**Background**

Contractors clean large brick and concrete sewers with a high-pressure hose from a jetting lorry. In egg-shaped sewers a plain hose nozzle lies in the invert and leaves the upper walls dirty. They need a wheeled carriage that carries a rotating water-jet head through the sewer and cleans the wall all the way round. About 30 a year will be built.

**Goals**

- Work in DIN 4263 egg profiles from 600/900 to 800/1200 mm, set to each with ordinary hand tools.
- Hold the head's axis within 100 mm of the centre of the upper arc, in height, in every one of these profiles.
- Turn the head at no more than 300 rpm at working pressure.
- Pull itself and its hose away from the manhole with at least 200 N. The lorry's reel winds it back.
- Let the crew shut off the head's water by hand before a run.

**Constraints**

- The only supply is the lorry's water: 200 bar working, 250 bar at most, 145 L/min. The hose ends in a G3/4 male thread.
- The reel pulls with up to 1 kN. Any one part that touches the wall may catch on a pipe joint and take all of that, at any setting.
- It must go down a round manhole opening 600 mm clear. Parts that come off with hand tools may be refitted below.
- Folded, it is at most 700 mm long, so that it can be turned in the manhole chamber.
- Mass at most 35 kg, for two people to lift.
- It works in sewage, grit and spray, and is put away wet.

**Design reasoning**

**What the egg profiles ask for**

An egg of half-width r has its upper arc centred 2r over the invert. At height h below that, its half-width is √((3r)² − (2r − h)²) − 2r. The ground wheels' outer edges stand 179.5 mm from the middle, so in a 600/900 egg they rest about 150 mm over the invert. The head's axis, 475.5 mm over the wheels' foot, is then at 625, against a centre at 600.

In an 800/1200 egg the centre is at 800. The closed carriage rests at 107 and puts the axis at 582, which is 218 too low. Lifting the head by 100 leaves 118. Widening the track by 50 a side, so that the wheels ride up to 183, leaves 141. Neither is enough alone. Together they reach 759, so I need both slides.

**Water does all the work**

Driven wheels would need a cable beside the hose, and motors sealed against sewage. The water is there anyway. A nozzle low in the frame sends four jets back along the hose. At 200 bar they leave at 200 m/s, and 1.6 mm orifices pass about 23 L/min each: 1.53 kg/s × 200 m/s × cos 25° is about 275 N. The other 53 L/min go to the head.

The supply hose screws into the nozzle's line, 71 mm over the wheels' foot. On the head's axis its pull would have a lever of 475 mm to tip the carriage. A link hose therefore feeds the head, through a hand valve.

**A frame of square tubes that slide**

One fixed frame per profile is simpler, but crews meet several profiles. Tube of 20 slides in tube of 25 with 0.5 mm of play on each side. Square tube can't twist in its sleeve as round tube would, and an M8 bolt on a corner presses it into the opposite corner. Length and height each give 100 mm, the track 50 a side.

A longer wheelbase steadies the carriage when it is raised, and the length slide keeps it at about 602 mm when folded. A fixed frame with the long wheelbase of 505 would be 702 and miss the limit.

The posts still stand 93.5 mm deep in their sleeves at full lift. Each has a slot in one wall only, away from the corner that its lock bolt presses. A stop bolt in that slot ends the lift.

On an engraved mark alone, a slack lock bolt could let half the carriage drop as it is lifted or lowered. So the track tubes and the lower rails end at stop bolts too, in slots underneath. The posts tie the upper rails to the lower ones, so the upper ones need none. With its slot, a track tube of 1.5 mm wall would reach 188 MPa under a caught wheel, before any twist. Made of the posts' 2 mm tube, it reaches 152.

**Guide arms that reach 391 and must survive a catch**

Four flat guide wheels steady the carriage against the walls. The wall is 295 mm from the middle in the small egg, and up to 390 in the large one with the frame open. A single arm that moves those 95 mm and starts at the middle would leave the front carrier, whose mouth is 90 mm out. So each arm has two stages, of 50 and 120 mm, and reaches from 221 to 391.

A caught guide at full reach settles the sections:

- The extension is solid 6061-T6, 18 mm square. It stands 133 mm out of the arm: 133 N m over 940 mm³, less its lock groove, is 141 MPa against a yield of 240.
- The arm is 25 × 3 stainless tube. At the carrier's mouth, 251 N m over about 1,610 mm³ is 156 MPa.
- The arm's nose is milled to 23 mm, where 191 N m over 1,083 mm³ gives 176 MPa. A welded collar stops the extension from spreading its end.

Each carrier is a welded ring round two post sleeves, held by two bolts whose points stand in index holes. Three holes, 36 mm apart, set its height.

**A swivel that must hold 250 bar**

Pressure pushes the hollow shaft out of its housing. Sealed at its 25 mm bearing diameter, it would be pushed with 491 mm² × 25 N/mm² = 12.3 kN, and the 6205 bearing may carry 3.9 kN endwise. So the seal runs on a 12 mm tail: 113 mm² × 25 = 2.8 kN. The shaft is hardened 420 steel, ground on the seal tracks.

The gland's O-ring has a PTFE back-up ring on its dry side, which shuts the gap behind it. Behind the main seal a vented space leads leakage out before it reaches the oil seal.

**Holding the rotor to 220 rpm**

Two straight jets are slanted 16° across the axis. Each pushes with about 27 N at 93.5 mm: 2 × 27 × sin 16° × 0.0935 = 1.4 N m. Two bought turbo nozzles, twisted 10° round their stems, add 0.6. Seals and bearings take about 0.6 and the flung water about 0.6 at 220 rpm. Without a brake the rotor would settle near 1.4 / 0.6 × 220 = 510 rpm.

A drum of 59.6 mm in a 60 mm bore shears silicone oil. At 220 rpm its rim moves at 0.69 m/s, so 0.97 Pa·s × 0.69 / 0.0002 m over 0.0082 m² gives 27 N, or 0.8 N m. That closes the balance, and drum and bore never touch.

**Materials and processes for 30 a year**

Thirty a year doesn't carry moulds or dies. The frame is sawn, drilled 304 tube and laser-cut plate, TIG-welded and passivated. Apart from the shaft and the brass jet tips, the wet swivel and rotor pieces made to drawing are turned from 316. The thrust nozzle is 6061, painted. In steel its roughly 0.9 litre would weigh about 5 kg more and use up most of the mass reserve. The side plates are routed from laminate.

Wheels, bearings, seals, valve, link hose, ball fittings, turbo nozzles and jet inserts are bought.

**The link hose**

It is 1,400 mm long and needs about 1,350 at full height and length. It rises between the front posts, passes under the top frame and loops up into the valve. With the frame closed, the spare hangs in a bight on the far side. There are no cables.

**Assembly and service**

1. Weld the corners, posts, arms and carriers. Each carrier is a closed ring, so it goes onto its sleeves before their lock bosses are welded on.
2. Slide the corners into the cross sleeves and fit the six stop bolts underneath. Set the posts on their pins and clamp them.
3. Bolt the thrust nozzle between its side plates, and these to the front posts.
4. Lower the top frame, then fit stop bolts, carrier bolts, arms and wheels.
5. Build the swivel on the bench, strap it down and connect the link hose.

Each straight jet's tip turns freely until its cap clamps it, so it is aimed once its tube is tight. The main seal is reached by taking off the link hose, unstrapping the swivel and unscrewing its inlet cap.

**Check against the brief**

- Profiles 600/900 to 800/1200: met. The rotor clears the small egg's crown by about 75 mm. In the large egg the guides have only 1 mm of reach to spare at full opening, or 7 from the lower index hole. A built sewer can vary by more; with that hole, lifting by only 70 leaves 12, with the head 71 below the centre.
- Head within 100 mm of the arc's centre: met, 25 above in the smallest and 41 below in the largest.
- At most 300 rpm: 220 by the balance above, to be tested. Warm oil is thinner and lets the rotor run faster: at about half the viscosity it reaches 300, so the oil's running temperature must be worked out.
- 200 N of pull: missed. The jets push with about 275 N, but by my estimate the carriage stays upright only while the hose holds back with 85 N, or 125 with the valve shut. The crew must raise the pressure slowly with the reel braked. One slip would tip the turning jets toward the manhole. Before release, the carriage needs a stay with rollers beyond the wheels on the hose's side, which keeps it upright with the hose slack at every setting and up to 250 bar, takes 1 kN if it catches, clears the thrust jets, and fits the limits of mass, folded length and manhole opening. Its reach, its section and how it folds are still to be worked out, and the model doesn't have it.
- Shut-off by hand: met.
- 250 bar, G3/4 and 145 L/min: the thread and the flow are met; the pressure is to be proof tested. The narrow link hose costs the head about 48 bar.
- 1 kN on any one wheel: missed, since a caught guide tips the carriage; the strength is to be tested. With a guide caught, arms and extensions hold in bending, but the wheel runs 41 mm above the arm and wrings it at its slot, which is still to be calculated. I estimate 286 MPa in the post sleeves beside an index hole. That relies on cold-formed tube, which yields at about 330; annealed tube would yield. If the stop bush's weld softens the lowest hole's edge, the bush must move. The end of the arm's slot and the carrier's mouth yield locally, which adds a little play. That stays open: both need thicker walls there. A caught ground wheel bends the opened track tube with 110 N m over 726 mm³ beside its slot, about 152 MPa. The axle hangs 40 mm lower, so the pull also twists the tube, which the slot makes softer; that stress must be known before release, and the test must cover this. Between their stops, the length slides are held by their lock bolts' friction alone, which must be tested too. A caught guide tips the carriage even at the lowest setting: 1 kN × 0.288 m is 288 N m, against at most 29 kg × 9.81 × 0.505 m = 144 N m of weight. It needs a skid that meets the crown before the rotor does; the model has none yet.
- 600 mm opening: missed in one piece, since it needs about 625. Met with the four ground wheels off, one nut each, and the long rotor arms turned level: about 560.
- At most 700 mm folded: met, 602.
- At most 35 kg: about 29 kg by adding up the pieces, against 25 in the first estimate; to be weighed.
- Hand tools: met. Setting takes 13 mm spanners and a 4 mm hexagon key. The track, length and height slides end at stop bolts.
- Sewage, grit and spray: to be tested. The frame is stainless, and so are the valve's body, the hose ends and the adapters, bought for the same pressures as plated ones. Zinc-plated steel costs less, but would rust first.

design.py (build123d, millimetres) builds the pieces and their assembly, and ends with product, the parts list, where each made piece names the folder of its shop programs. Its other words: bodies: what moves as one, the first standing still; joins: how the copies of a body hold; joints: a tree, each at 0 in the pose drawn; flexible: thin and springy; stops: copies that meet at the end of a range; loops: pins that close a linkage; rolls: how it runs on the floor; cables: drawn only; order: each copy with the way it comes from, and how far; show: about six seconds of the product at work; along: threaded on before the wire is fixed; yearly: how many are made in a year; spec: the ratings, loads, sizes and flows of such a product; drives: what moves each axis; tools: tool points with their payload. Part 1 of 3:

FILE: design.py
"""Wheeled water-jet carriage for cleaning large sewers.

X runs along the pipe toward the rotor (the front), Y across it (near side -Y), Z up.
The supply hose screws into the coupling. The thrust nozzle drives the carriage toward -X and
feeds the link hose, the valve, the swivel and the rotor, which the reaction of its jets turns.
"""

import math

from build123d import *


# ---------------------------------------------------------------- stock and standards
INNER, SLEEVE, CARRIER = 20, 25, 30  # square tubes that slide in each other; ASTM A554, cold-formed and not annealed
WALL = {INNER: 1.5, SLEEVE: 2, CARRIER: 2}
TUBE_R = 2.5
PLAY = (SLEEVE - INNER) / 2 - WALL[SLEEVE]  # on each side of a sliding tube
PLATE_T, BAR_T = 6, 5
EDGE = 0.5  # chamfer of turned edges
RIM_BREAK = 0.2  # chamfer on the rims of grooves that a hand meets
VENT_D = 3
SLOT_W = 9.5  # for a stop of 8
TICK_PITCH, TICK_L, TICK_W, TICK_DEPTH = 10, 6, 1, 0.2  # scales on the tubes that pull out; on the track tubes and inner rails the last tick runs right across

# Threads: major diameter, pitch, tap drill
M4, M5, M6, M8, M10, M12 = (4, 0.7, 3.3), (5, 0.8, 4.2), (6, 1, 5), (8, 1.25, 6.8), (10, 1.5, 8.5), (12, 1.75, 10.2)
M8_FINE, M12_FINE, M14_FINE, M26_FINE, M64_FINE = (8, 1, 7), (12, 1, 11), (14, 1, 13), (26, 1, 25), (64, 1.5, 62.5)
G14, G38, G34 = (13.16, 1.337, 11.8), (16.66, 1.337, 15.25), (26.44, 1.814, 24.6)  # ISO 228 G1/4, G3/8, G3/4
CLEAR = {4: 4.5, 5: 5.5, 6: 6.6, 8: 8.5, 10: 10.5, 12: 12.5}  # holes for bolts
HEXAGON = {5: (8, 3.5, 4.7), 6: (10, 4, 5.2), 8: (13, 5.3, 6.8), 10: (16, 6.4, 8.4), 12: (18, 7.5, 10.8)}  # flats, head, nut
JAM_NUT_H = 4  # ISO 4035 M8
WASHER = {8: (8.4, 16, 1.6), 10: (10.5, 20, 2), 12: (13, 24, 2.5)}  # ISO 7089
B6004, B6005, B6201, B6205 = (20, 42, 12, 27), (25, 47, 12, 32), (12, 32, 10, 18.4), (25, 52, 15, 33.6)  # bore, outside, width, inner ring
BONDED = {G14: (13.74, 16.2, 20.57, 2), G38: (17.28, 19.63, 23.8, 2), G34: (27.05, 29.89, 34.93, 2.5)}  # lip, ring's bore, outside, thickness

# ---------------------------------------------------------------- layout
POST_X, POST_Y = 215, 37.5
BASE_Z, CARRIER_Z, TOP_Z = 115, 319, 417  # middles of the base tubes, guide carriers and top rails
RAIL_Y = 119
CORNERS = [(1, -1), (1, 1), (-1, -1), (-1, 1)]  # near front, far front, near rear, far rear
ENDS, SIDES = (1, -1), (-1, 1)
LENGTH_RANGE, HEIGHT_RANGE, TRACK_RANGE = 100, 100, 50
ARM_RANGE, EXTENSION_RANGE = 50, 120  # the guides reach 221 to 391 from the middle: DIN 4263 eggs 600/900 to 800/1200, and round pipes to 780

# ---------------------------------------------------------------- base
FRONT_CROSS_L, REAR_CROSS_L = 209, 214
CROSS_LOCK_Y = 91
FRONT_CROSS_LOCKS = [(FRONT_CROSS_L / 2 - CROSS_LOCK_Y, 1, -1), (FRONT_CROSS_L / 2 + CROSS_LOCK_Y, 1, -1)]  # on top, away from the tubes' slots
REAR_CROSS_LOCKS = [(REAR_CROSS_L / 2 - CROSS_LOCK_Y, -1, -1), (REAR_CROSS_L / 2 + CROSS_LOCK_Y, -1, -1)]
TRACK_TUBE_L = RAIL_Y + SLEEVE / 2
RAIL_SLEEVE_L = 263
RAIL_SLEEVE_X = POST_X - INNER / 2 - RAIL_SLEEVE_L
INNER_RAIL_L = 305
RAIL_LOCK = (16, 1, 1)  # distance from the tube's mouth, and which corner
TRACK_STOP_Y, LENGTH_STOP_X = 72, -20  # stop bolts under the sleeves, in slots of the tubes that pull out
AXLE_PLATE_W, AXLE_PLATE_H, AXLE_PLATE_R = 45, 72, 3
BOSS_D, BOSS_H, BOSS_SADDLE = 14, 9.5, 6  # over and under the tube's corner
LOCK_BOLT_L = 20
LOCK_BOLT_Z = LOCK_BOLT_L - (SLEEVE - INNER) / math.sqrt(2) - TUBE_R * (math.sqrt(2) - 1)  # its tip bears on the inner tube's corner

# ---------------------------------------------------------------- wheels
WHEEL_D, WHEEL_X = 150, 202.5
WHEEL = dict(d=WHEEL_D, tread=31, rim=116, wide=41, ring=107, web=7, step=82, boss=52, hub=46)
GUIDE = dict(d=100, tread=27, rim=80, wide=33, ring=73, web=8, step=66, boss=40, hub=39)
HUB_GRIP = 0.08  # of the polyamide on a bearing
TYRE_SEAM = (0.8, 0.3)  # the mould's parting line round the tread: width, height
AXLE_Z = WHEEL_D / 2
AXLE_DROP = BASE_Z + SLEEVE / 2 - AXLE_Z  # below the axle plate's top edge
AXLE_AF = 24
WHEEL_AXLE = dict(d=19.97, collar=23, neck=2, head=9, seat=49, length=74, screw=M12, thread=20)
GUIDE_AXLE = dict(d=11.97, collar=17, neck=3, head=9, seat=45.5, length=74, screw=M10, thread=22)
WHEEL_SPACER, GUIDE_SPACER = (26, 20.2, 3.5), (18, 12.2, 7)  # outside, bore, length
WHEEL_SLEEVE = (*WHEEL_SPACER[:2], WHEEL["hub"] - 2 * B6004[2])  # between the inner rings
GUIDE_SLEEVE = (*GUIDE_SPACER[:2], GUIDE["hub"] - 2 * B6201[2])
WHEEL_Y = TRACK_TUBE_L + PLATE_T + WHEEL_SPACER[2]  # inner end of the hub
GUIDE_X, GUIDE_Y = 171, 171

# ---------------------------------------------------------------- posts
FOOT_L, FOOT_W, FOOT_R = 56, 50, 3
FOOT_PITCH = (41, 38)
FOOT_SCREW_L = 40
FOOT_PIN, FOOT_PIN_Y, FOOT_PIN_DEPTH, FOOT_PIN_HOLE = (3, 6), 18, 4.2, 3.2  # two spring pins in each foot locate it on the cross sleeve
FOOT_Z = BASE_Z + SLEEVE / 2
POST_Z = FOOT_Z + PLATE_T
POST_L, POST_WALL, POST_LEAD_IN = 293, 2, 0.8
POST_HOLES = (22.5, 82.5)
STOP_Z, STOP_BOLT_L = 290, 8  # a bolt in each sleeve ends the lift in the post's slot; it faces the other post, where the carrier passes over it
POST_SLOT_L = HEIGHT_RANGE + M8[0]  # in that wall alone
POST_SLOT_AT = STOP_Z - POST_Z + HEIGHT_RANGE / 2
BUSH_HOLE_D, BUSH_D, BUSH_BORE, BUSH_L = 14, 13.8, 10.2, INNER - POST_WALL  # bears on the far wall, so that the bolt can't crush the post

# ---------------------------------------------------------------- top frame
POST_SLEEVE_L = 184  # to the middle of the mitre
POST_SLEEVE_Z = TOP_Z - POST_SLEEVE_L
INDEX_PITCH = 36
POST_SLEEVE_HOLES = [CARRIER_Z - POST_SLEEVE_Z + k * INDEX_PITCH for k in (-1, 0, 1)]
POST_LOCK_AT = 18
FRONT_RAIL_L, REAR_RAIL_L = 244, 145
TOP_LOCK_AT = 16
TOP_BOLT_X, TOP_BOLT_L = -113, 40
TOP_INNER_X, TOP_INNER_L = -145, 270
TIE_L = 2 * POST_Y - SLEEVE
SADDLE_X = (149, 216)
SADDLE_L, SADDLE_W = 138, 24
SADDLE_Z = TOP_Z + SLEEVE / 2
STRAP_W, STRAP_T, STRAP_FOOT, STRAP_R = 12, 7, 8, 4
STRAP_SEAT_D, STRAP_SEAT_W = 78, STRAP_W + 0.4  # grooves under the straps, against the pull of the hose
STRAP_GAP = 0.5  # under the feet, so that the bolts squeeze the swivel
STRAP_BOLT_Y, STRAP_BOLT_L = 60, 16

# ---------------------------------------------------------------- guide carriers and arms
FRONT_CARRIER_L, REAR_CARRIER_L = 180, 200
CARRIER_X = POST_X - SLEEVE / 2 - CARRIER / 2
# One guide may catch on a joint and take the whole pull of the hose.
CARRIER_BAR_T = 8  # welded to the blocks, so it spans only the two sleeves
BAR_X = POST_X - SLEEVE / 2 + CARRIER  # inner face of the bar
BAR_DRAIN_Y, BAR_DRAIN_D = 72, 5
SPACER_WASHER_D, SPACER_WASHER_T = 20, 4  # the carrier bolt's shoulder presses it on the sleeve; the thread takes up the 0.6 to 1.4 that the tubes leave
SPACER_WASHER = (SPACER_WASHER_D, CLEAR[8], SPACER_WASHER_T)
DOG_D, DOG_L = 8, SPACER_WASHER_T + 1.7  # the bolt's point stands in the sleeve's index hole, and ends short of the post
CARRIER_BOLT_AF, CARRIER_BOLT_HEAD, CARRIER_BOLT_LIFT = 13, 4.5, 1.5  # the head never seats on the bar
CARRIER_BOLT_L = CARRIER - SLEEVE - SPACER_WASHER_T + CARRIER_BAR_T + CARRIER_BOLT_LIFT  # from the head to the shoulder
CARRIER_BOLT_RELIEF = (10.6, -2, 0)
MOUTH_PLATE = (25, 26, 3)  # backs the free wall of the front carrier, where its arms bear as the hose is wound in; at the rear the blocks do
WELD_BUSH_D, WELD_BUSH_HOLE, WELD_BUSH_SPIGOT = 14, 11, (10.9, 2)  # gives a tube's wall an M8 thread
WELD_BUSH_T, LOCK_BUSH_T = 2.5, 6  # flanges: low for screws that are set once, high for the locks
ARM_BOLT_Y, ARM_BOLT_L = 71, 10  # clamps the arm on the carrier's floor; its head stands 1 off a lock bush
SPARE_HOLE_Y = 41
TAIL_SCREW_L = 16  # takes the side play out of an arm over the first 30 of its travel
ARM_X, ARM_Z, EXTENSION_Z = CARRIER_X + PLAY, CARRIER_Z - PLAY, CARRIER_Z  # the arm is pressed toward the posts and down, the extension up in the arm
ARM_Y, ARM_END_Y, ARM_WALL, ARM_R = 1, 158, 3, 3.5  # a tube of 25
ARM_NOSE_Y, ARM_NOSE = 100, 23
COLLAR_W, COLLAR_T, COLLAR_R, COLLAR_HOLE = 35, PLATE_T, 4, ARM_NOSE + 0.4  # welded round the end of the nose, so that the extension can't spread it
ARM_L, ARM_NOSE_AT = ARM_END_Y - ARM_Y, ARM_NOSE_Y - ARM_Y
ARM_TICKS = (ARM_NOSE_AT - TICK_PITCH, ARM_RANGE // TICK_PITCH + 1)  # the outermost, and how many
ARM_LOCK_Y, ARM_LOCK_L, EXTENSION_LOCK_Y, EXTENSION_LOCK_L = 78, 16, 138, 20  # set screws with jam nuts, underneath
ARM_DOG_D, ARM_DOG_L, ARM_DOG_IN = 5.5, 4, 2.7  # the arm lock's ISO 4028 point stands so far in the arm's slot, short of the extension, and ends the arm's travel
ARM_SLOT_W, ARM_SLOT_L = 7, ARM_RANGE + 6  # underneath: a caught guide shears the top wall most, so that one stays whole
ARM_SLOT_AT = ARM_LOCK_Y - ARM_Y - ARM_RANGE / 2
EXTENSION = SLEEVE - 2 * (ARM_WALL + PLAY)  # solid square, hard-anodised so that it doesn't gall in the arm
EXTENSION_TAIL, EXTENSION_SHOULDER = ARM_Y - GUIDE_Y, ARM_END_Y - GUIDE_Y  # from the axle; pushed in, the shoulder meets the arm's end
EXTENSION_TICKS = (EXTENSION_SHOULDER - TICK_PITCH, EXTENSION_RANGE // TICK_PITCH)
LOCK_GROOVE_DEPTH = 4  # the lock bears on its floor, and its end is the outer stop: the lock must come out three turns to free the extension
LOCK_GROOVE = (EXTENSION_LOCK_Y - GUIDE_Y - EXTENSION_RANGE - M8[0] / 2, EXTENSION_LOCK_Y - GUIDE_Y + SLOT_W / 2)
LUG_R, LUG_T, LUG_RISE, LUG_ROOT, LUG_CORNER_R = 13, 12, 5, 8, 4.5  # the extension's head: round the axle, its thickness, over the bar, where it leaves the bar
NUT_ROOM, NUT_ROOM_W, NUT_ROOM_R = 12, 34, 8.5  # under the head, for a socket
LUG_OFFSET, LUG_TOP = ARM_X - GUIDE_X, EXTENSION + LUG_RISE
GUIDE_Z = EXTENSION_Z - EXTENSION / 2 + LUG_TOP + GUIDE_SPACER[2]

# ---------------------------------------------------------------- swivel; each piece's z runs forward from its rear face
SWIVEL_D = 80
SWIVEL_Z = SADDLE_Z + PLATE_T + SWIVEL_D / 2
CAP_X, CAP_L = 93, 80.5
CAP_END_D, CAP_NECK_D, CAP_CONE_D = 30, 50, 62
CAP_NECK_Z, CAP_STEP_Z, CAP_CONE_Z = 12, 22, 35
CAP_PORT_L, CAP_THREAD_L = 14, 14.5
CAP_HOOK_AT, CAP_HOOK = 44, (6, 5)  # for a hook spanner, underneath
GLAND_AT, GLAND_D, GLAND_L, GLAND_SEAT_L = 23, 40, 14, 20
SLIP = 0.05  # off a spigot's diameter
GLAND_SPIGOT_D, GLAND_SPIGOT_L = 28, 8  # its end bears on the inlet cap's floor
CAP_BORE_L, CAP_MOUTH = GLAND_SPIGOT_L - 0.2, 1.2  # the bore for that spigot, and its widening for the O-ring
GLAND_RING, GLAND_GROOVE = (24, 2), (24.9, 1.4, 5.5)  # O-ring round the spigot; the groove has the ISO 3601-2 width for one back-up ring
BACK_UP, BACK_UP_SCARF = (GLAND_SPIGOT_D, 25, 1.4), (30, 0.2)  # outside, bore, thickness; the angle and width of its cut
BACK_UP_AT = GLAND_GROOVE[2] - BACK_UP[2]  # on the dry side, where it shuts the gap behind the O-ring
GLAND_BORE, GLAND_SEAL_DEPTH = 12.2, 8.2  # 7.2 of plain bore behind the lead-in; the inlet cap shuts the seal in
GLAND_NECK_D, GLAND_NECK_L, GLAND_SLOT = 36, 3, (4, 2)  # leakage runs out through the slot and round the neck
MAIN_SEAL, REAR_SEAL, FRONT_SEAL = (12, 20, 7), (12, 22, 7), (25, 40, 7)  # shaft, housing, width
REAR_SEAT_L, FRONT_SEAT_L = 7.5, 10  # of the oil seals
LEAD_IN, SEAT_MOUTH, SHAFT_NOSES = 20, 0.7, (10, 22.5)  # the seals' lead-in: its angle, a seat's widening, the shaft's two ends
GLAND_X = CAP_X + GLAND_AT
HOUSING_X, HOUSING_L = GLAND_X + GLAND_L, 105
HOUSING_NOSE_L, HOUSING_SPIGOT_D, HOUSING_THREAD_Z, HOUSING_SHOULDER_Z = 6.5, 58, 30, 44
HOUSING_RELIEF = (61.5, HOUSING_SHOULDER_Z - 5, HOUSING_SHOULDER_Z)  # root, from, to
HOUSING_RING = (SWIVEL_D - 0.8, 65.5, 66.5)
HOUSING_THROAT_D, HOUSING_WALL_Z, HOUSING_STEP_D, HOUSING_STEP_Z, HOUSING_ROOM_D = 14, 10, 28, 13, 52
SHOULDER_D, REAR_BEARING_AT = 38, 15  # behind the outer rings
END_FLOAT = 0.3  # behind the rear bearing; the water holds the front one against the cover
BRAKE_D, BRAKE_AT, BRAKE_GAP = 60, 49, 0.2  # the drum shears silicone oil of 1000 cSt in this gap
FILLER_AT, FILLER_FACE_D, FILLER_FACE_R = 57, 15, 39  # underneath
COVER_SPIGOT_L, COVER_FLANGE_T, COVER_L, COVER_NOSE_D = 8, 7, 31, 56
COVER_X = HOUSING_X + HOUSING_L - COVER_SPIGOT_L
COVER_RING, COVER_GROOVE = (56, 2), (56.9, 2.8, 5.5)
COVER_SEAT_L = 16  # for a 6205, which may carry 3.9 kN endwise; the water thrusts the shaft with 2.8 kN at 250 bar
COVER_SCREWS, COVER_PCD, COVER_SCREW_L, COVER_TAP_L, COVER_DRILL_L = 12, 69, 16, 11, 14
SHAFT_X, SHAFT_L, SHAFT_TAIL_L, SHAFT_BORE, SHAFT_COLLAR_D = 113, 146, 28, 8, 31
SHAFT_PORT_L, SHAFT_DRILL_L, SHAFT_WIDE_BORE, SHAFT_WIDE_Z = 14, 18, 12, 50
SHAFT_SEAT_D, SHAFT_TRACK_D = B6005[0] + 0.01, B6005[0] - 0.03  # k5 for the bearings, which slip over the oil seal's track
REAR_BEARING_X, FRONT_BEARING_X = HOUSING_X + REAR_BEARING_AT, COVER_X + COVER_SEAT_L - B6205[2]
DRUM_X, DRUM_L, DRUM_BORE, DRUM_PIN = HOUSING_X + BRAKE_AT + 2, 44, 25.05, (5, 8)  # a pin through the filler holds it while the hub is tightened
DRUM_OIL_WAY_R = 22  # leads the oil from the filler to both ends of the drum
DRUM_HUB_D, DRUM_HUB_L = 33, FRONT_BEARING_X - DRUM_X  # bears on the 6205's inner ring
KEY_W, KEY_L, KEY_DEPTH, KEY_X = 5, 20, 3, 205  # DIN 6885
KEYWAY_R = B6005[0] / 2 + 2.3
CIRCLIP_D, CIRCLIP_T, CIRCLIP_SLOT = 23.9, 1.2, 1.3  # DIN 471 25
SHAFT_GROOVES = [(CIRCLIP_D, z, z + CIRCLIP_SLOT) for z in (REAR_BEARING_X - SHAFT_X - CIRCLIP_SLOT, FRONT_BEARING_X + B6205[2] - SHAFT_X)]

# ---------------------------------------------------------------- rotor; radii from its axis
ROTOR_ANGLE = 29
HUB_X = SHAFT_X + SHAFT_L + BONDED[G38][3]
HUB_D, HUB_L, HUB_PORT_Z = 48, 24, 12.5
HUB_FACE_D, HUB_FACE_R = 21, 21  # ISO 1179 G1/4 ports: a spot face for each arm's bonded seal
HUB_STUD_L, HUB_BORE, HUB_THREAD_R = 13, 8, 9
HUB_RELIEF = (14.8, -3, 0)
HUB_PILOT_D, HUB_PILOT_L = 26, 2  # centres the hub cap
HUB_CAP_L, HUB_CAP_CHAMFER, HUB_CAP_KEY = 8, 2, 12  # a hexagon key in the cap tightens the hub
HUB_SCREWS, HUB_PCD, HUB_COUNTERBORE = 4, 34, (8, 4.4)
HUB_SCREW_L, HUB_TAP_L, HUB_DRILL_L = 10, 8, 10.5
ARM_STUD_L, ARM_BORE = 12, 6.5  # ISO 1179 G1/4 studs
ARM_RELIEF = (11.3, ARM_STUD_L - 2.5, ARM_STUD_L)
ARM_COLLAR_D, ARM_COLLAR_Z = 20, ARM_STUD_L + 2.5  # seats on the bonded seal
ARM_ROOT_R = HUB_FACE_R + BONDED[G14][3] - ARM_STUD_L
STEM_D, STEM_L, STEM_END_L, STEM_THREAD_L = 13.5, 76, 13.5, 11
BALL_R, BALL_D, BALL_SQUEEZE = 96, 16, 0.05  # its nut clamps the ball
TURBO_LEAN, TURBO_TWIST = 22, 10  # forward, and round the stem
TURBO_AT, TURBO_L, TURBO_D, TURBO_HEX, TURBO_HEX_L, TURBO_FLUTES = 18, 88, 47, 24, 12, 12
TURBO_PORT_L, TURBO_PIVOT_Z, TURBO_CONE = 11, 78, 10  # the inlet's thread, the insert's tip and half its cone
JET_D, JET_AF, JET_BODY_Z, JET_SHOULDER_Z, JET_L = 20, 15, 22, 61.5, 69.5
JET_THROAT_D, JET_THROAT_Z = 4.5, 55
JET_RELIEF = (12.6, JET_SHOULDER_Z, JET_SHOULDER_Z + 2)
TIP_RING, TIP_RING_DEPTH = (5, 1.5), 1.15  # O-ring under the tip
JET_CAP_AF = 18
JET_CAP_L, JET_CAP_STRAIGHT, JET_CAP_END_D, JET_CAP_THREAD_L, JET_CAP_SEAT = 13, 5, 14, 8, 10
TIP_D, TIP_END_D, TIP_CONE_Z, TIP_L = 10.8, 3, 6.5, 13
TIP_COLLAR_D, TIP_COLLAR_L, TIP_BORE, TIP_BORE_L, TIP_ORIFICE = 12.5, 2.5, 5, 7, 1.1
TIP_SLANT = 16  # of the orifice, across the rotor's axis: it drives the rotor
# The tip turns freely on its O-ring until the cap clamps it. A spanner on its flats holds it, square to the rotor's axis and with the dot
# forward, while the cap is tightened; so any tube fits any port, and turning a tip off square trims the rotor's speed.
TIP_AF, TIP_DOT_D, TIP_DOT_DEPTH = 8, 1.5, 0.3
TIP_FLAT_Z = TIP_COLLAR_L + JET_CAP_L - JET_CAP_SEAT  # where it leaves the cap
TIP_R = ARM_ROOT_R + JET_L
JET_CAP_R = TIP_R + TIP_COLLAR_L - JET_CAP_SEAT

# ---------------------------------------------------------------- valve and hose
VALVE_X, VALVE_L, VALVE_BLOCK, VALVE_BELOW, VALVE_AF = 6, 70, (38, 26, 33), 14, 22
VALVE_BALL_D, VALVE_STEM_D, VALVE_SEAT_X, WAY_D = 14, 8, 7.5, 6
FITTING_AF, STUD_L, NIPPLE_HEX_L, NIPPLE_CONE_L, NUT_L, NUT_THREAD_L = 19, 12, 10, 13, 17, 8
NIPPLE_X = VALVE_L / 2 + BONDED[G14][3]  # from the valve's middle
NUT_X = NIPPLE_X + NIPPLE_HEX_L + NIPPLE_CONE_L - NUT_THREAD_L
ADAPTER_L = CAP_X - BONDED[G38][3] - VALVE_X - NUT_X
HOSE_D, FERRULE_D, HOSE_END_L = 13, 17, 49

# ---------------------------------------------------------------- thrust nozzle
NOZZLE_X, NOZZLE_Z, NOZZLE_D, NOZZLE_L, NOZZLE_NOSE_R = 18, 71, 110, 162, 45
NOZZLE_TAIL_D, JET_ANGLE, THRUST_JET_R = 50, 25, 40
THRUST_JETS = (70, 110, 250, 290)  # round the axis from the top: clear of the frame, and with no lift or side force
THRUST_JET_L, THRUST_ORIFICE, THRUST_TAP_L, GALLERY_L = 12, 1.6, 14, 80  # 23 L/min each at 200 bar
NOZZLE_TAIL_L = (NOZZLE_D - NOZZLE_TAIL_D) / 2 * math.tan(math.radians(JET_ANGLE))
NOZZLE_PORT_L, CHAMBER_L = 25, 135
RISER_X, RISER_FACE_R, RISER_FACE_D, RISER_TAP_L, RISER_DRILL_L = 77, 53.5, 23, 13, 48
ELBOW_Z, ELBOW_REACH = 170, 28
NOZZLE_FLAT = POST_Y + INNER / 2 + BAR_T
NOZZLE_SOLE = 22  # a flat underneath, 49 over the floor
SIDE_PLATE_T, SIDE_PLATE_EDGE_R = 10, 2
PIVOT_X, PIVOT_DROP = 126, 8  # below the nozzle's axis
PIVOT_Z = NOZZLE_Z - PIVOT_DROP
SLOT_R, SLOT_ANGLE = 68, 29  # the bolt rests in its lower end
NOZZLE_BOLT_L, NOZZLE_TAP_L, NOZZLE_DRILL_L = 25, 18, 22
SIDE_PLATE = [(225, 142, 4), (225, 230, 8), (148, 230, 18), (45, 89, 28), (45, 32, 14), (130, 32, 14), (178, 142, 5)]  # x, z, corner radius
PLATE_BOLT_L, PLATE_FACE = 50, INNER / 2 + BAR_T + SIDE_PLATE_T  # the outer face, from the post's middle
COUPLING_X = NOZZLE_X + NOZZLE_L + BONDED[G34][3]
COUPLING_D, COUPLING_L, COUPLING_AF, COUPLING_FLAT_L = 40, 85, 36, 24
COUPLING_RING = (COUPLING_D - 1.5, COUPLING_L - COUPLING_FLAT_L, COUPLING_L - COUPLING_FLAT_L + 2)  # the flats run out in it
COUPLING_STUD_L, COUPLING_BORE, COUPLING_PORT_L, COUPLING_DRILL_L = 24, 16, 17, 72  # ISO 1179-1 G3/4 port for the supply hose: its face is flat from the thread out to 35
COUPLING_RELIEF = (24, -4, 0)

X, Y, Z = Vector(1, 0, 0), Vector(0, 1, 0), Vector(0, 0, 1)
UP = (Align.CENTER, Align.CENTER, Align.MIN)
DOWN = (Align.CENTER, Align.CENTER, Align.MAX)


# ================================================================ helpers
def place(origin, z_dir, x_dir=None):
    return Location(Plane(origin, x_dir=x_dir, z_dir=z_dir))


def contour(*corners, bore=False):
    """A turned contour as (diameter, z) from rear to front; a third number chamfers that corner."""
    face = 1000 if bore else -1000
    path = [(corners[0][0] + face, corners[0][1]), *corners, (corners[-1][0] + face, corners[-1][1])]
    points = []
    for before, (d, z, *size), after in zip(path, path[1:], path[2:]):
        for other in (before, after) if size else ():
            way = Vector((other[0] - d) / 2, other[1] - z).normalized() * size[0]
            points.append((d + 2 * way.X, z + way.Y))
        if not size:
            points.append((d, z))
    return points


def half_section(outside, bore=None, grooves=()):
    """The sketch of a turned piece, to revolve about Z. Grooves are (root diameter, from, to)."""
    bore = bore or [(0, outside[0][1]), (0, outside[-1][1])]
    with BuildSketch(Plane.XZ) as section:
        Polygon(*[(d / 2, z) for d, z in outside + bore[::-1]], align=None)
        for root, start, end in grooves:
            with Locations((root / 2, start)):
                Rectangle(SWIVEL_D, end - start, align=Align.MIN, mode=Mode.SUBTRACT)
    return section.sketch


def groove_rims(piece, d, *grooves):
    """The edges where grooves meet the diameter d."""
    circles = piece.edges().filter_by(GeomType.CIRCLE).filter_by(lambda edge: math.isclose(2 * edge.radius, d))
    return [edge for edge in circles for _, *flanks in grooves for z in flanks if math.isclose(edge.arc_center.Z, z)]


def point_length(d):
    """Of a 140 degree drill."""
    return d / 2 * math.tan(math.radians(20))


def lead_length(step):
    """Of a seal's lead-in that changes a diameter by step."""
    return step / 2 / math.tan(math.radians(LEAD_IN))


def tapped_hole(thread, tap_depth, drill_depth):
    """The room of a tapped hole that goes down from z = 0."""
    d, _, core = thread
    with BuildPart() as hole:
        revolve(half_section([(0, -drill_depth - point_length(core)), (core, -drill_depth), (core, -tap_depth), (d, -tap_depth), (d, 0)]), Axis.Z)
    return hole.part


def hexagon_contour(flats, start, end):
    """What turns off a hexagon's corners at both ends."""
    ease = 0.06 * flats
    return [(flats - 0.02, start), (1.16 * flats, start + ease), (1.16 * flats, end - ease), (flats - 0.02, end)]


def hexagon(flats, start, end):
    with BuildPart() as prism:
        with BuildSketch(Plane.XY.offset(start)):
            RegularPolygon(flats / 2, 6, major_radius=False)
        extrude(amount=end - start)
        revolve(half_section(hexagon_contour(flats, start, end)), Axis.Z, mode=Mode.INTERSECT)
    return prism.part


def lock_seat(at, x, y):
    """On a sleeve's corner, with Z pointing out of it."""
    return place((x * SLEEVE / 2, y * SLEEVE / 2, at), (x, y, 0), Z)


def square_tube(size, length, wall=None, corner=TUBE_R, mitre=False, cross_holes=(), wall_holes=(), locks=()):
    """A tube along Z. Holes are (place on the axis, direction, diameter), through both walls or one."""
    wall = wall or WALL[size]
    with BuildPart() as tube:
        with BuildSketch():
            RectangleRounded(size, size, corner)
            RectangleRounded(size - 2 * wall, size - 2 * wall, corner - wall, mode=Mode.SUBTRACT)
        extrude(amount=length + size * mitre)
        if mitre:
            split(bisect_by=Plane((0, 0, length), z_dir=(-1, 0, 1)), keep=Keep.BOTTOM)
        for at, way, d in cross_holes:
            with Locations(place(at, way)):
                Cylinder(d / 2, 2 * size, mode=Mode.SUBTRACT)
        for at, way, d in wall_holes:
            with Locations(place(at, way)):
                Cylinder(d / 2, size, align=UP, mode=Mode.SUBTRACT)
        for lock in locks:
            with Locations(lock_seat(*lock)):
                Cylinder(CLEAR[8] / 2, size, mode=Mode.SUBTRACT)
    return tube.part


def spacer_ring(outside, bore, length):
    with BuildPart() as ring:
        Cylinder(outside / 2, length, align=UP)
        Cylinder(bore / 2, length, align=UP, mode=Mode.SUBTRACT)
    return ring.part


# ================================================================ tubes
def cross_sleeve(length, locks):
    """Y points down; the feet's pins come in from above."""
    pins = [((0, 0, length / 2 + side * POST_Y + k * FOOT_PIN_Y), -Y, FOOT_PIN_HOLE) for side in SIDES for k in SIDES]
    stops = [((0, 0, length / 2 + side * TRACK_STOP_Y), Y, WELD_BUSH_HOLE) for side in SIDES]
    return dict(size=SLEEVE, length=length, wall_holes=pins + stops, locks=locks)


def carrier_tube(length):
    """X points to the posts and Y down."""
    holes = [(ARM_BOLT_Y, -Y, WELD_BUSH_HOLE), (ARM_LOCK_Y, Y, WELD_BUSH_HOLE), (POST_Y, -X, WELD_BUSH_HOLE), (SPARE_HOLE_Y, -Y, CLEAR[8])]
    return dict(size=CARRIER, length=length, wall_holes=[((0, 0, length / 2 + side * y), way, d) for side in SIDES for y, way, d in holes])


def carrier_block(carrier_length):
    """Z runs inward from its open end; X points to the bar."""
    return dict(size=CARRIER, length=carrier_length / 2 - POST_Y - SLEEVE / 2 - PLAY, wall_holes=[((0, 0, carrier_length / 2 - BAR_DRAIN_Y), X, BAR_DRAIN_D)])


def post_sleeve(side):
    return dict(
        size=SLEEVE, length=POST_SLEEVE_L, mitre=True, cross_holes=[((0, 0, z), X, CLEAR[8]) for z in POST_SLEEVE_HOLES],
        wall_holes=[((0, 0, STOP_Z - POST_SLEEVE_Z), Y * -side, WELD_BUSH_HOLE)], locks=[(POST_LOCK_AT, 1, side)])


TUBES = {
    "front_cross_sleeve": cross_sleeve(FRONT_CROSS_L, FRONT_CROSS_LOCKS),
    "rear_cross_sleeve": cross_sleeve(REAR_CROSS_L, REAR_CROSS_LOCKS),
    "track_tube": dict(size=INNER, length=TRACK_TUBE_L, wall=POST_WALL),
    "rail_sleeve": dict(size=SLEEVE, length=RAIL_SLEEVE_L, wall_holes=[((0, 0, LENGTH_STOP_X - RAIL_SLEEVE_X), -X, WELD_BUSH_HOLE)], locks=[RAIL_LOCK]),  # X points up
    "inner_rail": dict(size=INNER, length=INNER_RAIL_L),
    "front_post": dict(size=INNER, length=POST_L, wall=POST_WALL, wall_holes=[((0, 0, z), way, d) for z in POST_HOLES for way, d in ((Y, BUSH_HOLE_D), (-Y, CLEAR[10]))]),
    "rear_post": dict(size=INNER, length=POST_L, wall=POST_WALL, cross_holes=[((0, 0, z), Y, CLEAR[10]) for z in POST_HOLES]),
    "right_post_sleeve": post_sleeve(-1),
    "left_post_sleeve": post_sleeve(1),
    "near_top_rail": dict(size=SLEEVE, length=FRONT_RAIL_L, mitre=True, locks=[(TOP_LOCK_AT, 1, 1)]),
    "far_top_rail": dict(size=SLEEVE, length=FRONT_RAIL_L, mitre=True, locks=[(TOP_LOCK_AT, 1, -1)]),
    "rear_top_rail": dict(size=SLEEVE, length=REAR_RAIL_L, mitre=True, cross_holes=[((0, 0, REAR_RAIL_L - POST_X - TOP_BOLT_X), Y, CLEAR[8])]),
    "top_inner_rail": dict(size=INNER, length=TOP_INNER_L, cross_holes=[((0, 0, TOP_BOLT_X - TOP_INNER_X), Y, CLEAR[8])]),
    "top_tie": dict(size=SLEEVE, length=TIE_L, wall_holes=[((0, 0, TIE_L / 2), Y, VENT_D)]),  # vent underneath
    "front_carrier_tube": carrier_tube(FRONT_CARRIER_L),
    "rear_carrier_tube": carrier_tube(REAR_CARRIER_L),
    "front_carrier_block": carrier_block(FRONT_CARRIER_L),
    "rear_carrier_block": carrier_block(REAR_CARRIER_L),
    "guide_arm": dict(size=SLEEVE, length=ARM_L, wall=ARM_WALL, corner=ARM_R, wall_holes=[((0, 0, EXTENSION_LOCK_Y - ARM_Y), -Y, WELD_BUSH_HOLE)]),
}
# Where the sleeve's mouth and its stop bolt stand on the tube when closed, and how far they move along it
SCALES = {
    "track_tube": (FRONT_CROSS_L / 2, TRACK_STOP_Y, -TRACK_RANGE),
    "inner_rail": (RAIL_SLEEVE_X + POST_X - INNER / 2, LENGTH_STOP_X + POST_X - INNER / 2, LENGTH_RANGE),
}


def scaled_tube(name):
    """The scale is engraved in the face at +Y; the stop bolt's slot is in the wall at -Y."""
    size, (mouth, stop, travel) = TUBES[name]["size"], SCALES[name]
    with BuildPart() as tube:
        add(square_tube(**TUBES[name]))
        with BuildSketch(Plane.ZX.offset(size / 2)):
            with Locations((mouth + travel / 2, 0)):
                with GridLocations(TICK_PITCH, 0, abs(travel) // TICK_PITCH - 1, 1):
                    SlotOverall(TICK_L, TICK_W, rotation=90)
            with Locations((mouth + travel, 0)):
                Rectangle(TICK_W, size)
        extrude(amount=-TICK_DEPTH, mode=Mode.SUBTRACT)
        with BuildSketch(Plane.XZ):
            with Locations((0, stop + travel / 2)):
                SlotOverall(abs(travel) + M8[0], SLOT_W, rotation=90)
        extrude(amount=size, mode=Mode.SUBTRACT)
    return tube.part


def make_front_cross_sleeve():
    return square_tube(**TUBES["front_cross_sleeve"])


def make_rear_cross_sleeve():
    return square_tube(**TUBES["rear_cross_sleeve"])


def make_track_tube():
    return scaled_tube("track_tube")


def make_rail_sleeve():
    return square_tube(**TUBES["rail_sleeve"])


def make_inner_rail():
    return scaled_tube("inner_rail")


def slotted_post(tube):
    """The slot is in the wall at -Y, away from the lock bolt's corner: the two whole walls at that corner carry its force edgewise."""
    with BuildPart() as post:
        Box(INNER, INNER, POST_L, align=UP)
        chamfer(post.edges().group_by(Axis.Z)[-1], POST_LEAD_IN)
        add(square_tube(**tube), mode=Mode.INTERSECT)
        with BuildSketch(Plane.XZ):
            with Locations((0, POST_SLOT_AT)):
                SlotOverall(POST_SLOT_L, SLOT_W, rotation=90)
        extrude(amount=INNER, mode=Mode.SUBTRACT)
    return post.part


def make_front_post():
    """Y points to the side plate."""
    return slotted_post(TUBES["front_post"])


def make_rear_post():
    return slotted_post(TUBES["rear_post"])


def make_right_post_sleeve():
    return square_tube(**TUBES["right_post_sleeve"])


def make_left_post_sleeve():
    return square_tube(**TUBES["left_post_sleeve"])


def make_near_top_rail():
    return square_tube(**TUBES["near_top_rail"])


def make_far_top_rail():
    return square_tube(**TUBES["far_top_rail"])


def make_rear_top_rail():
    return square_tube(**TUBES["rear_top_rail"])


def make_top_inner_rail():
    return square_tube(**TUBES["top_inner_rail"])


def make_top_tie():
    return square_tube(**TUBES["top_tie"])


def make_front_carrier_tube():
    return square_tube(**TUBES["front_carrier_tube"])


def make_rear_carrier_tube():
    return square_tube(**TUBES["rear_carrier_tube"])


def make_front_carrier_block():
    return square_tube(**TUBES["front_carrier_block"])


def make_rear_carrier_block():
    return square_tube(**TUBES["rear_carrier_block"])


def tick_places(outermost, count):
    return [(outermost - k * TICK_PITCH, 0) for k in range(count)]


def make_guide_arm():
    """Y points up."""
    with BuildPart() as arm:
        add(square_tube(**TUBES["guide_arm"]))
        with BuildSketch(Plane.XY.offset(ARM_NOSE_AT)):
            Rectangle(CARRIER, CARRIER)
            Rectangle(ARM_NOSE, ARM_NOSE, mode=Mode.SUBTRACT)
        extrude(amount=ARM_L - ARM_NOSE_AT, mode=Mode.SUBTRACT)
        with BuildSketch(Plane.ZX):
            with Locations((ARM_SLOT_AT, 0)):
                SlotOverall(ARM_SLOT_L, ARM_SLOT_W)
        extrude(amount=-SLEEVE, mode=Mode.SUBTRACT)
        with BuildSketch(Plane.ZX.offset(SLEEVE / 2)):
            with Locations(*tick_places(*ARM_TICKS)):
                Rectangle(TICK_W, SLEEVE)
        extrude(amount=-TICK_DEPTH, mode=Mode.SUBTRACT)
    return arm.part


def extension_outline():
    """The axle is the origin; the bar runs toward -X, beside it at +Y."""
    inner, outer = LUG_OFFSET - EXTENSION / 2, LUG_OFFSET + EXTENSION / 2
    with BuildSketch() as outline:
        Polygon(
            (EXTENSION_TAIL, outer), (EXTENSION_TAIL, inner), (-LUG_ROOT, inner), (-LUG_R, -LUG_R), (LUG_R, -LUG_R), (LUG_R, LUG_R), (-LUG_ROOT, outer), align=None)
        fillet(outline.vertices().sort_by(Axis.X)[2:], LUG_CORNER_R)
        chamfer(outline.vertices().group_by(Axis.X)[0], 2 * EDGE)
    return outline.sketch


def nut_room():
    with BuildSketch() as room:
        with Locations((EXTENSION_SHOULDER, NUT_ROOM)):
            RectangleRounded(NUT_ROOM_W, NUT_ROOM_W, NUT_ROOM_R, align=(Align.MIN, Align.MAX))
    return room.sketch


def make_arm_extension():
    with BuildPart() as extension:
        extrude(extension_outline(), amount=LUG_TOP)
        with Locations((EXTENSION_SHOULDER, LUG_OFFSET, EXTENSION)):
            Box(ARM_L, SLEEVE, LUG_RISE, align=(Align.MAX, Align.CENTER, Align.MIN), mode=Mode.SUBTRACT)
        extrude(nut_room(), amount=LUG_TOP - LUG_T, mode=Mode.SUBTRACT)
        Hole(CLEAR[10] / 2)
        start, end = LOCK_GROOVE
        with BuildSketch():
            with Locations(((start + end) / 2, LUG_OFFSET)):
                SlotOverall(end - start, SLOT_W)
        extrude(amount=LOCK_GROOVE_DEPTH, mode=Mode.SUBTRACT)
        with BuildSketch(Plane((0, LUG_OFFSET, EXTENSION))):
            with Locations(*tick_places(*EXTENSION_TICKS)):
                Rectangle(TICK_W, SLEEVE)
        extrude(amount=-TICK_DEPTH, mode=Mode.SUBTRACT)
    return extension.part


def make_left_arm_extension():
    with BuildPart() as extension:
        add(make_arm_extension())
        mirror(about=Plane.XZ, mode=Mode.REPLACE)
    return extension.part


# ================================================================ plates
FOOT_HOLES = [(x * FOOT_PITCH[0] / 2, y * FOOT_PITCH[1] / 2) for x, y in CORNERS]
FOOT_PIN_HOLES = [place((0, side * FOOT_PIN_Y, 0), -Z) for side in SIDES]


def make_axle_plate():
    """The axle is the origin."""
    with BuildPart() as plate:
        with BuildSketch():
            with Locations((0, AXLE_DROP)):
                RectangleRounded(AXLE_PLATE_W, AXLE_PLATE_H, AXLE_PLATE_R, align=(Align.CENTER, Align.MAX))
            Circle(CLEAR[12] / 2, mode=Mode.SUBTRACT)
        extrude(amount=PLATE_T)
    return plate.part


def foot_blank(hole, thickness):
    with BuildPart() as plate:
        with BuildSketch():
            RectangleRounded(FOOT_L, FOOT_W, FOOT_R)
            with Locations(*FOOT_HOLES):
                Circle(hole / 2, mode=Mode.SUBTRACT)
        extrude(amount=thickness)
    return plate.part


def make_foot_plate():
    with BuildPart() as foot:
        add(foot_blank(CLEAR[5], PLATE_T))
        with Locations(*FOOT_PIN_HOLES):
            Cylinder(FOOT_PIN[0] / 2, FOOT_PIN_DEPTH, align=DOWN, mode=Mode.SUBTRACT)
    return foot.part


def make_clamp_plate():
    return foot_blank(M5[0], BAR_T)


def make_saddle():
    with BuildPart() as saddle:
        with BuildSketch():
            RectangleRounded(SADDLE_W, SADDLE_L, 1)
            with Locations(*[(0, side * STRAP_BOLT_Y) for side in SIDES]):
                Circle(M6[0] / 2, mode=Mode.SUBTRACT)
        extrude(amount=PLATE_T)
    return saddle.part


STRAP_SOLE = STRAP_GAP - SWIVEL_D / 2


def make_strap():
    """The swivel's axis is Z; the feet point to -Y."""
    inside, outside = STRAP_SEAT_D / 2, SWIVEL_D / 2 + STRAP_T
    with BuildPart() as strap:
        with BuildSketch() as outline:
            with BuildLine():
                Polyline((outside, 0), (outside, STRAP_SOLE + STRAP_FOOT), (SADDLE_L / 2, STRAP_SOLE + STRAP_FOOT), (SADDLE_L / 2, STRAP_SOLE), (inside, STRAP_SOLE), (inside, 0))
                mirror(about=Plane.YZ)
                CenterArc((0, 0), inside, 0, 180)
                CenterArc((0, 0), outside, 0, 180)
            make_face()
            fillet([v for v in outline.vertices() if abs(v.X) < outside + 1 and v.Y < -1], STRAP_R)
        extrude(amount=STRAP_W)
        with Locations(*[place((side * STRAP_BOLT_Y, STRAP_SOLE, STRAP_W / 2), Y) for side in SIDES]):
            Cylinder(CLEAR[6] / 2, STRAP_FOOT, align=UP, mode=Mode.SUBTRACT)
    return strap.part


BAR_THREADS, BAR_DRAINS = [[Pos(side * y, 0, CARRIER_BAR_T) for side in SIDES] for y in (POST_Y, BAR_DRAIN_Y)]


def carrier_bar(length):
    with BuildPart() as bar:
        with BuildSketch():
            RectangleRounded(length, CARRIER, 1)
        extrude(amount=CARRIER_BAR_T)
        with Locations(*BAR_THREADS):
            Hole(M12_FINE[0] / 2)
        with Locations(*BAR_DRAINS):
            Hole(BAR_DRAIN_D / 2)
    return bar.part


def make_front_carrier_bar():
    return carrier_bar(FRONT_CARRIER_L)


def make_rear_carrier_bar():
    return carrier_bar(REAR_CARRIER_L)


def make_spacer_washer():
    return spacer_ring(*SPACER_WASHER)


def make_mouth_plate():
    long, high, thick = MOUTH_PLATE
    with BuildPart() as plate:
        with BuildSketch():
            RectangleRounded(long, high, 2)
        extrude(amount=thick)
    return plate.part


def make_nose_collar():
    with BuildPart() as collar:
        with BuildSketch():
            RectangleRounded(COLLAR_W, COLLAR_W, COLLAR_R)
            RectangleRounded(COLLAR_HOLE, COLLAR_HOLE, EDGE, mode=Mode.SUBTRACT)
        extrude(amount=COLLAR_T)
    return collar.part


SIDE_PLATE_HOLES = [(POST_X - PIVOT_X, POST_Z + z - PIVOT_Z, CLEAR[10]) for z in POST_HOLES] + [(0, 0, CLEAR[8])]


def side_plate_outline():
    """The nozzle's pivot bolt is the origin; the slot sets the nozzle's tilt."""
    with BuildSketch() as outline:
        Polygon(*[(x - PIVOT_X, z - PIVOT_Z) for x, z, _ in SIDE_PLATE], align=None)
        for x, z, radius in SIDE_PLATE:
            fillet(outline.vertices().sort_by_distance((x - PIVOT_X, z - PIVOT_Z))[0], radius)
        for x, y, d in SIDE_PLATE_HOLES:
            with Locations((x, y)):
                Circle(d / 2, mode=Mode.SUBTRACT)
        with BuildLine(mode=Mode.PRIVATE):
            arc = CenterArc((0, 0), SLOT_R, 180 - SLOT_ANGLE, SLOT_ANGLE)
        SlotArc(arc, CLEAR[8], mode=Mode.SUBTRACT)
    return outline.sketch


def make_side_plate():
    with BuildPart() as plate:
        extrude(side_plate_outline(), amount=SIDE_PLATE_T, dir=Z)
        fillet([edge for face in plate.faces().filter_by(Axis.Z) for edge in face.outer_wire().edges()], SIDE_PLATE_EDGE_R)
    return plate.part


# ================================================================ bosses, axles and spacers
BOSS_OUTSIDE = contour((BOSS_D, -BOSS_SADDLE), (BOSS_D, BOSS_H, EDGE))


def make_lock_boss():
    """The vee runs along X, with its root at the origin."""
    with BuildPart() as boss:
        revolve(half_section(BOSS_OUTSIDE), Axis.Z)
        with BuildSketch(Plane.YZ):
            Polygon((0, 0), (-BOSS_D, -BOSS_D), (BOSS_D, -BOSS_D), align=None)
        extrude(amount=BOSS_D, both=True, mode=Mode.SUBTRACT)
        Hole(M8[0] / 2)
    return boss.part


def tapped_bush(flange):
    """The flange lies on the tube at z = 0."""
    spigot_d, spigot_l = WELD_BUSH_SPIGOT
    with BuildPart() as bush:
        revolve(half_section([(spigot_d, -spigot_l), (spigot_d, 0), (WELD_BUSH_D, 0), (WELD_BUSH_D, flange)]), Axis.Z)
        Hole(M8[0] / 2)
    return bush.part


def make_weld_bush():
    return tapped_bush(WELD_BUSH_T)


def make_lock_bush():
    return tapped_bush(LOCK_BUSH_T)


CARRIER_BOLT_SHANK = contour(
    (DOG_D, -CARRIER_BOLT_L - DOG_L, 0.3), (DOG_D, -CARRIER_BOLT_L), (M12_FINE[0], -CARRIER_BOLT_L, 0.6), (M12_FINE[0], 0))


def make_carrier_bolt():
    """The underside of its head is z = 0."""
    with BuildPart() as bolt:
        revolve(half_section(CARRIER_BOLT_SHANK, grooves=[CARRIER_BOLT_RELIEF]), Axis.Z)
        add(hexagon(CARRIER_BOLT_AF, 0, CARRIER_BOLT_HEAD))
    return bolt.part


def axle_contour(d, collar, neck, seat, length, screw, **_):
    return contour((screw[0], -length, 1.2), (screw[0], -seat), (d, -seat, 0.3), (d, 0), (collar, 0), (collar, neck))


def axle(sizes):
    """The collar bears on the outer bearing at z = 0."""
    with BuildPart() as pin:
        revolve(half_section(axle_contour(**sizes)), Axis.Z)
        add(hexagon(AXLE_AF, sizes["neck"], sizes["neck"] + sizes["head"]))
    return pin.part


def make_wheel_axle():
    return axle(WHEEL_AXLE)


def make_guide_axle():
    return axle(GUIDE_AXLE)


BUSH_OUTSIDE = contour((BUSH_D, -BUSH_L, 0.3), (BUSH_D, 0), (SPACER_WASHER_D, 0), (SPACER_WASHER_D, BAR_T))


def make_plate_bush():
    """The flange stands between post and side plate."""
    with BuildPart() as bush:
        revolve(half_section(BUSH_OUTSIDE), Axis.Z)
        Hole(BUSH_BORE / 2)
    return bush.part


def make_wheel_spacer():
    return spacer_ring(*WHEEL_SPACER)


def make_wheel_sleeve():
    return spacer_ring(*WHEEL_SLEEVE)


def make_guide_spacer():
    return spacer_ring(*GUIDE_SPACER)


def make_guide_sleeve():
    return spacer_ring(*GUIDE_SLEEVE)


# ================================================================ swivel
CAP_SEAT, HOUSING_SEAT = [(STRAP_SEAT_D, z - STRAP_SEAT_W / 2, z + STRAP_SEAT_W / 2) for z in (SADDLE_X[0] - CAP_X, SADDLE_X[1] - HOUSING_X)]

CAP_OUTSIDE = contour((CAP_END_D, 0), (CAP_NECK_D, CAP_NECK_Z), (CAP_NECK_D, CAP_STEP_Z), (CAP_CONE_D, CAP_STEP_Z), (SWIVEL_D, CAP_CONE_Z), (SWIVEL_D, CAP_L, EDGE))
CAP_FLOOR_Z = GLAND_AT + CAP_BORE_L
CAP_ROOM = contour(
    (GLAND_SPIGOT_D, GLAND_AT), (GLAND_SPIGOT_D, CAP_FLOOR_Z - lead_length(CAP_MOUTH)), (GLAND_SPIGOT_D + CAP_MOUTH, CAP_FLOOR_Z), (GLAND_D, CAP_FLOOR_Z),
    (GLAND_D, GLAND_AT + GLAND_SEAT_L, EDGE), (M64_FINE[2], GLAND_AT + GLAND_SEAT_L), (M64_FINE[2], CAP_L - CAP_THREAD_L), bore=True)
CAP_VENT = place((-SWIVEL_D / 2, 0, GLAND_AT + GLAND_L), -X)  # underneath
CAP_HOOK_HOLE = place((-SWIVEL_D / 2, 0, CAP_HOOK_AT), -X)


def make_inlet_cap():
    port = [(G38[0], 0), (G38[0], CAP_PORT_L), (G38[2], CAP_PORT_L), (G38[2], GLAND_AT)]
    thread = [(M64_FINE[0], CAP_L - CAP_THREAD_L), (M64_FINE[0], CAP_L)]
    with BuildPart() as cap:
        revolve(half_section(CAP_OUTSIDE, port + CAP_ROOM + thread, [CAP_SEAT]), Axis.Z)
        chamfer(groove_rims(cap, SWIVEL_D, CAP_SEAT), RIM_BREAK)
        with Locations(CAP_VENT):
            Cylinder(VENT_D / 2, SWIVEL_D / 2, align=DOWN, mode=Mode.SUBTRACT)
        with Locations(CAP_HOOK_HOLE):
            Cylinder(CAP_HOOK[0] / 2, CAP_HOOK[1], align=DOWN, mode=Mode.SUBTRACT)
    return cap.part


GLAND_OUTSIDE = contour(
    (GLAND_SPIGOT_D - SLIP, 0, EDGE), (GLAND_SPIGOT_D - SLIP, GLAND_SPIGOT_L), (GLAND_D - SLIP, GLAND_SPIGOT_L, EDGE),
    (GLAND_D - SLIP, GLAND_L - GLAND_NECK_L), (GLAND_NECK_D, GLAND_L - GLAND_NECK_L), (GLAND_NECK_D, GLAND_L))
GLAND_INSIDE = contour(
    (MAIN_SEAL[1] + SEAT_MOUTH, 0), (MAIN_SEAL[1], lead_length(SEAT_MOUTH)), (MAIN_SEAL[1], GLAND_SEAL_DEPTH),
    (GLAND_BORE, GLAND_SEAL_DEPTH), (GLAND_BORE, GLAND_L), bore=True)


def make_gland_plate():
    with BuildPart() as gland:
        revolve(half_section(GLAND_OUTSIDE, GLAND_INSIDE, [GLAND_GROOVE]), Axis.Z)
        with Locations((0, 0, GLAND_L)):
            Box(GLAND_D, *GLAND_SLOT, align=DOWN, mode=Mode.SUBTRACT)
    return gland.part


HOUSING_OUTSIDE = contour(
    (GLAND_D - SLIP, 0, 1.5), (GLAND_D - SLIP, HOUSING_NOSE_L), (HOUSING_SPIGOT_D, HOUSING_NOSE_L, 1), (HOUSING_SPIGOT_D, HOUSING_THREAD_Z),
    (M64_FINE[0], HOUSING_THREAD_Z, 1.2), (M64_FINE[0], HOUSING_SHOULDER_Z), (SWIVEL_D, HOUSING_SHOULDER_Z, EDGE), (SWIVEL_D, HOUSING_L, EDGE))
HOUSING_INSIDE = contour(
    (REAR_SEAL[1] + SEAT_MOUTH, 0), (REAR_SEAL[1], lead_length(SEAT_MOUTH)), (REAR_SEAL[1], REAR_SEAT_L), (HOUSING_THROAT_D, REAR_SEAT_L), (HOUSING_THROAT_D, HOUSING_WALL_Z),
    (HOUSING_STEP_D, HOUSING_WALL_Z), (HOUSING_STEP_D, HOUSING_STEP_Z), (SHOULDER_D, HOUSING_STEP_Z), (SHOULDER_D, REAR_BEARING_AT - END_FLOAT),
    (B6005[1], REAR_BEARING_AT - END_FLOAT), (B6005[1], REAR_BEARING_AT + B6005[2]),
    (HOUSING_ROOM_D, REAR_BEARING_AT + B6005[2] + 4), (HOUSING_ROOM_D, BRAKE_AT), (BRAKE_D, BRAKE_AT), (BRAKE_D, HOUSING_L, 1), bore=True)
FILLER = place((-FILLER_FACE_R, 0, FILLER_AT), -X)
COVER_HOLES = [Rot(0, 0, 360 / COVER_SCREWS * (k + 0.5)) * Pos(COVER_PCD / 2, 0, 0) for k in range(COVER_SCREWS)]


def make_swivel_housing():
    with BuildPart() as housing:
        revolve(half_section(HOUSING_OUTSIDE, HOUSING_INSIDE, [HOUSING_RELIEF, HOUSING_RING, HOUSING_SEAT]), Axis.Z)
        chamfer(groove_rims(housing, SWIVEL_D, HOUSING_RING, HOUSING_SEAT), RIM_BREAK)
        with Locations(*[Pos(0, 0, HOUSING_L) * hole for hole in COVER_HOLES]):
            add(tapped_hole(M4, COVER_TAP_L, COVER_DRILL_L), mode=Mode.SUBTRACT)
        with Locations(FILLER):
            Cylinder(FILLER_FACE_D / 2, 2, align=UP, mode=Mode.SUBTRACT)
            Cylinder(M8_FINE[0] / 2, FILLER_FACE_R / 2, align=DOWN, mode=Mode.SUBTRACT)
    return housing.part


COVER_FACE_Z = COVER_SPIGOT_L + COVER_FLANGE_T
COVER_OUTSIDE = contour(
    (BRAKE_D - SLIP, 0, 1), (BRAKE_D - SLIP, COVER_SPIGOT_L), (SWIVEL_D, COVER_SPIGOT_L, EDGE), (SWIVEL_D, COVER_FACE_Z, 1),
    (COVER_NOSE_D, COVER_FACE_Z), (COVER_NOSE_D, COVER_L, 1))
COVER_INSIDE = contour(
    (B6205[1], 0, EDGE), (B6205[1], COVER_SEAT_L), (SHOULDER_D, COVER_SEAT_L), (SHOULDER_D, COVER_L - FRONT_SEAT_L),
    (FRONT_SEAL[1], COVER_L - FRONT_SEAT_L), (FRONT_SEAL[1], COVER_L - lead_length(SEAT_MOUTH)), (FRONT_SEAL[1] + SEAT_MOUTH, COVER_L), bore=True)


def make_swivel_cover():
    with BuildPart() as cover:
        revolve(half_section(COVER_OUTSIDE, COVER_INSIDE, [COVER_GROOVE]), Axis.Z)
        with Locations(*COVER_HOLES):
            Cylinder(CLEAR[4] / 2, COVER_L, align=UP, mode=Mode.SUBTRACT)
    return cover.part


SHAFT_COLLAR = (REAR_BEARING_X + B6005[2] - SHAFT_X, DRUM_X - SHAFT_X)


def shaft_contour(tail=MAIN_SEAL[0], seat=SHAFT_SEAT_D, track=SHAFT_TRACK_D):
    """Takes the three diameters that are ground."""
    rear, front = SHAFT_NOSES
    return contour(
        (rear, 0), (tail, lead_length(tail - rear)), (tail, SHAFT_TAIL_L), (seat, SHAFT_TAIL_L, EDGE), (seat, SHAFT_COLLAR[0]), (SHAFT_COLLAR_D, SHAFT_COLLAR[0]),
        (SHAFT_COLLAR_D, SHAFT_COLLAR[1]), (seat, SHAFT_COLLAR[1]), (seat, SHAFT_GROOVES[1][1]), (track, SHAFT_GROOVES[1][2]),
        (track, SHAFT_L - lead_length(track - front)), (front, SHAFT_L))


def make_rotor_shaft():
    bore = [(SHAFT_BORE, 0), (SHAFT_BORE, SHAFT_WIDE_Z - point_length(SHAFT_WIDE_BORE - SHAFT_BORE)), (SHAFT_WIDE_BORE, SHAFT_WIDE_Z), (SHAFT_WIDE_BORE, SHAFT_L)]
    with BuildPart() as shaft:
        revolve(half_section(shaft_contour(), bore, SHAFT_GROOVES), Axis.Z)
        with Locations((0, 0, SHAFT_L)):
            add(tapped_hole(G38, SHAFT_PORT_L, SHAFT_DRILL_L), mode=Mode.SUBTRACT)
        with BuildSketch(Plane.YZ.offset(B6005[0] / 2 - KEY_DEPTH)):
            with Locations((0, KEY_X - SHAFT_X)):
                SlotOverall(KEY_L, KEY_W, rotation=90)
        extrude(amount=KEY_W, mode=Mode.SUBTRACT)
    return shaft.part


DRUM_D = BRAKE_D - 2 * BRAKE_GAP
DRUM_OUTSIDE = contour((DRUM_D, 0, EDGE), (DRUM_D, DRUM_L, EDGE), (DRUM_HUB_D, DRUM_L), (DRUM_HUB_D, DRUM_HUB_L))
DRUM_INSIDE = contour((DRUM_BORE, 0, EDGE), (DRUM_BORE, DRUM_HUB_L), bore=True)
DRUM_PIN_HOLE = place((-DRUM_D / 2, 0, HOUSING_X + FILLER_AT - DRUM_X), -X)
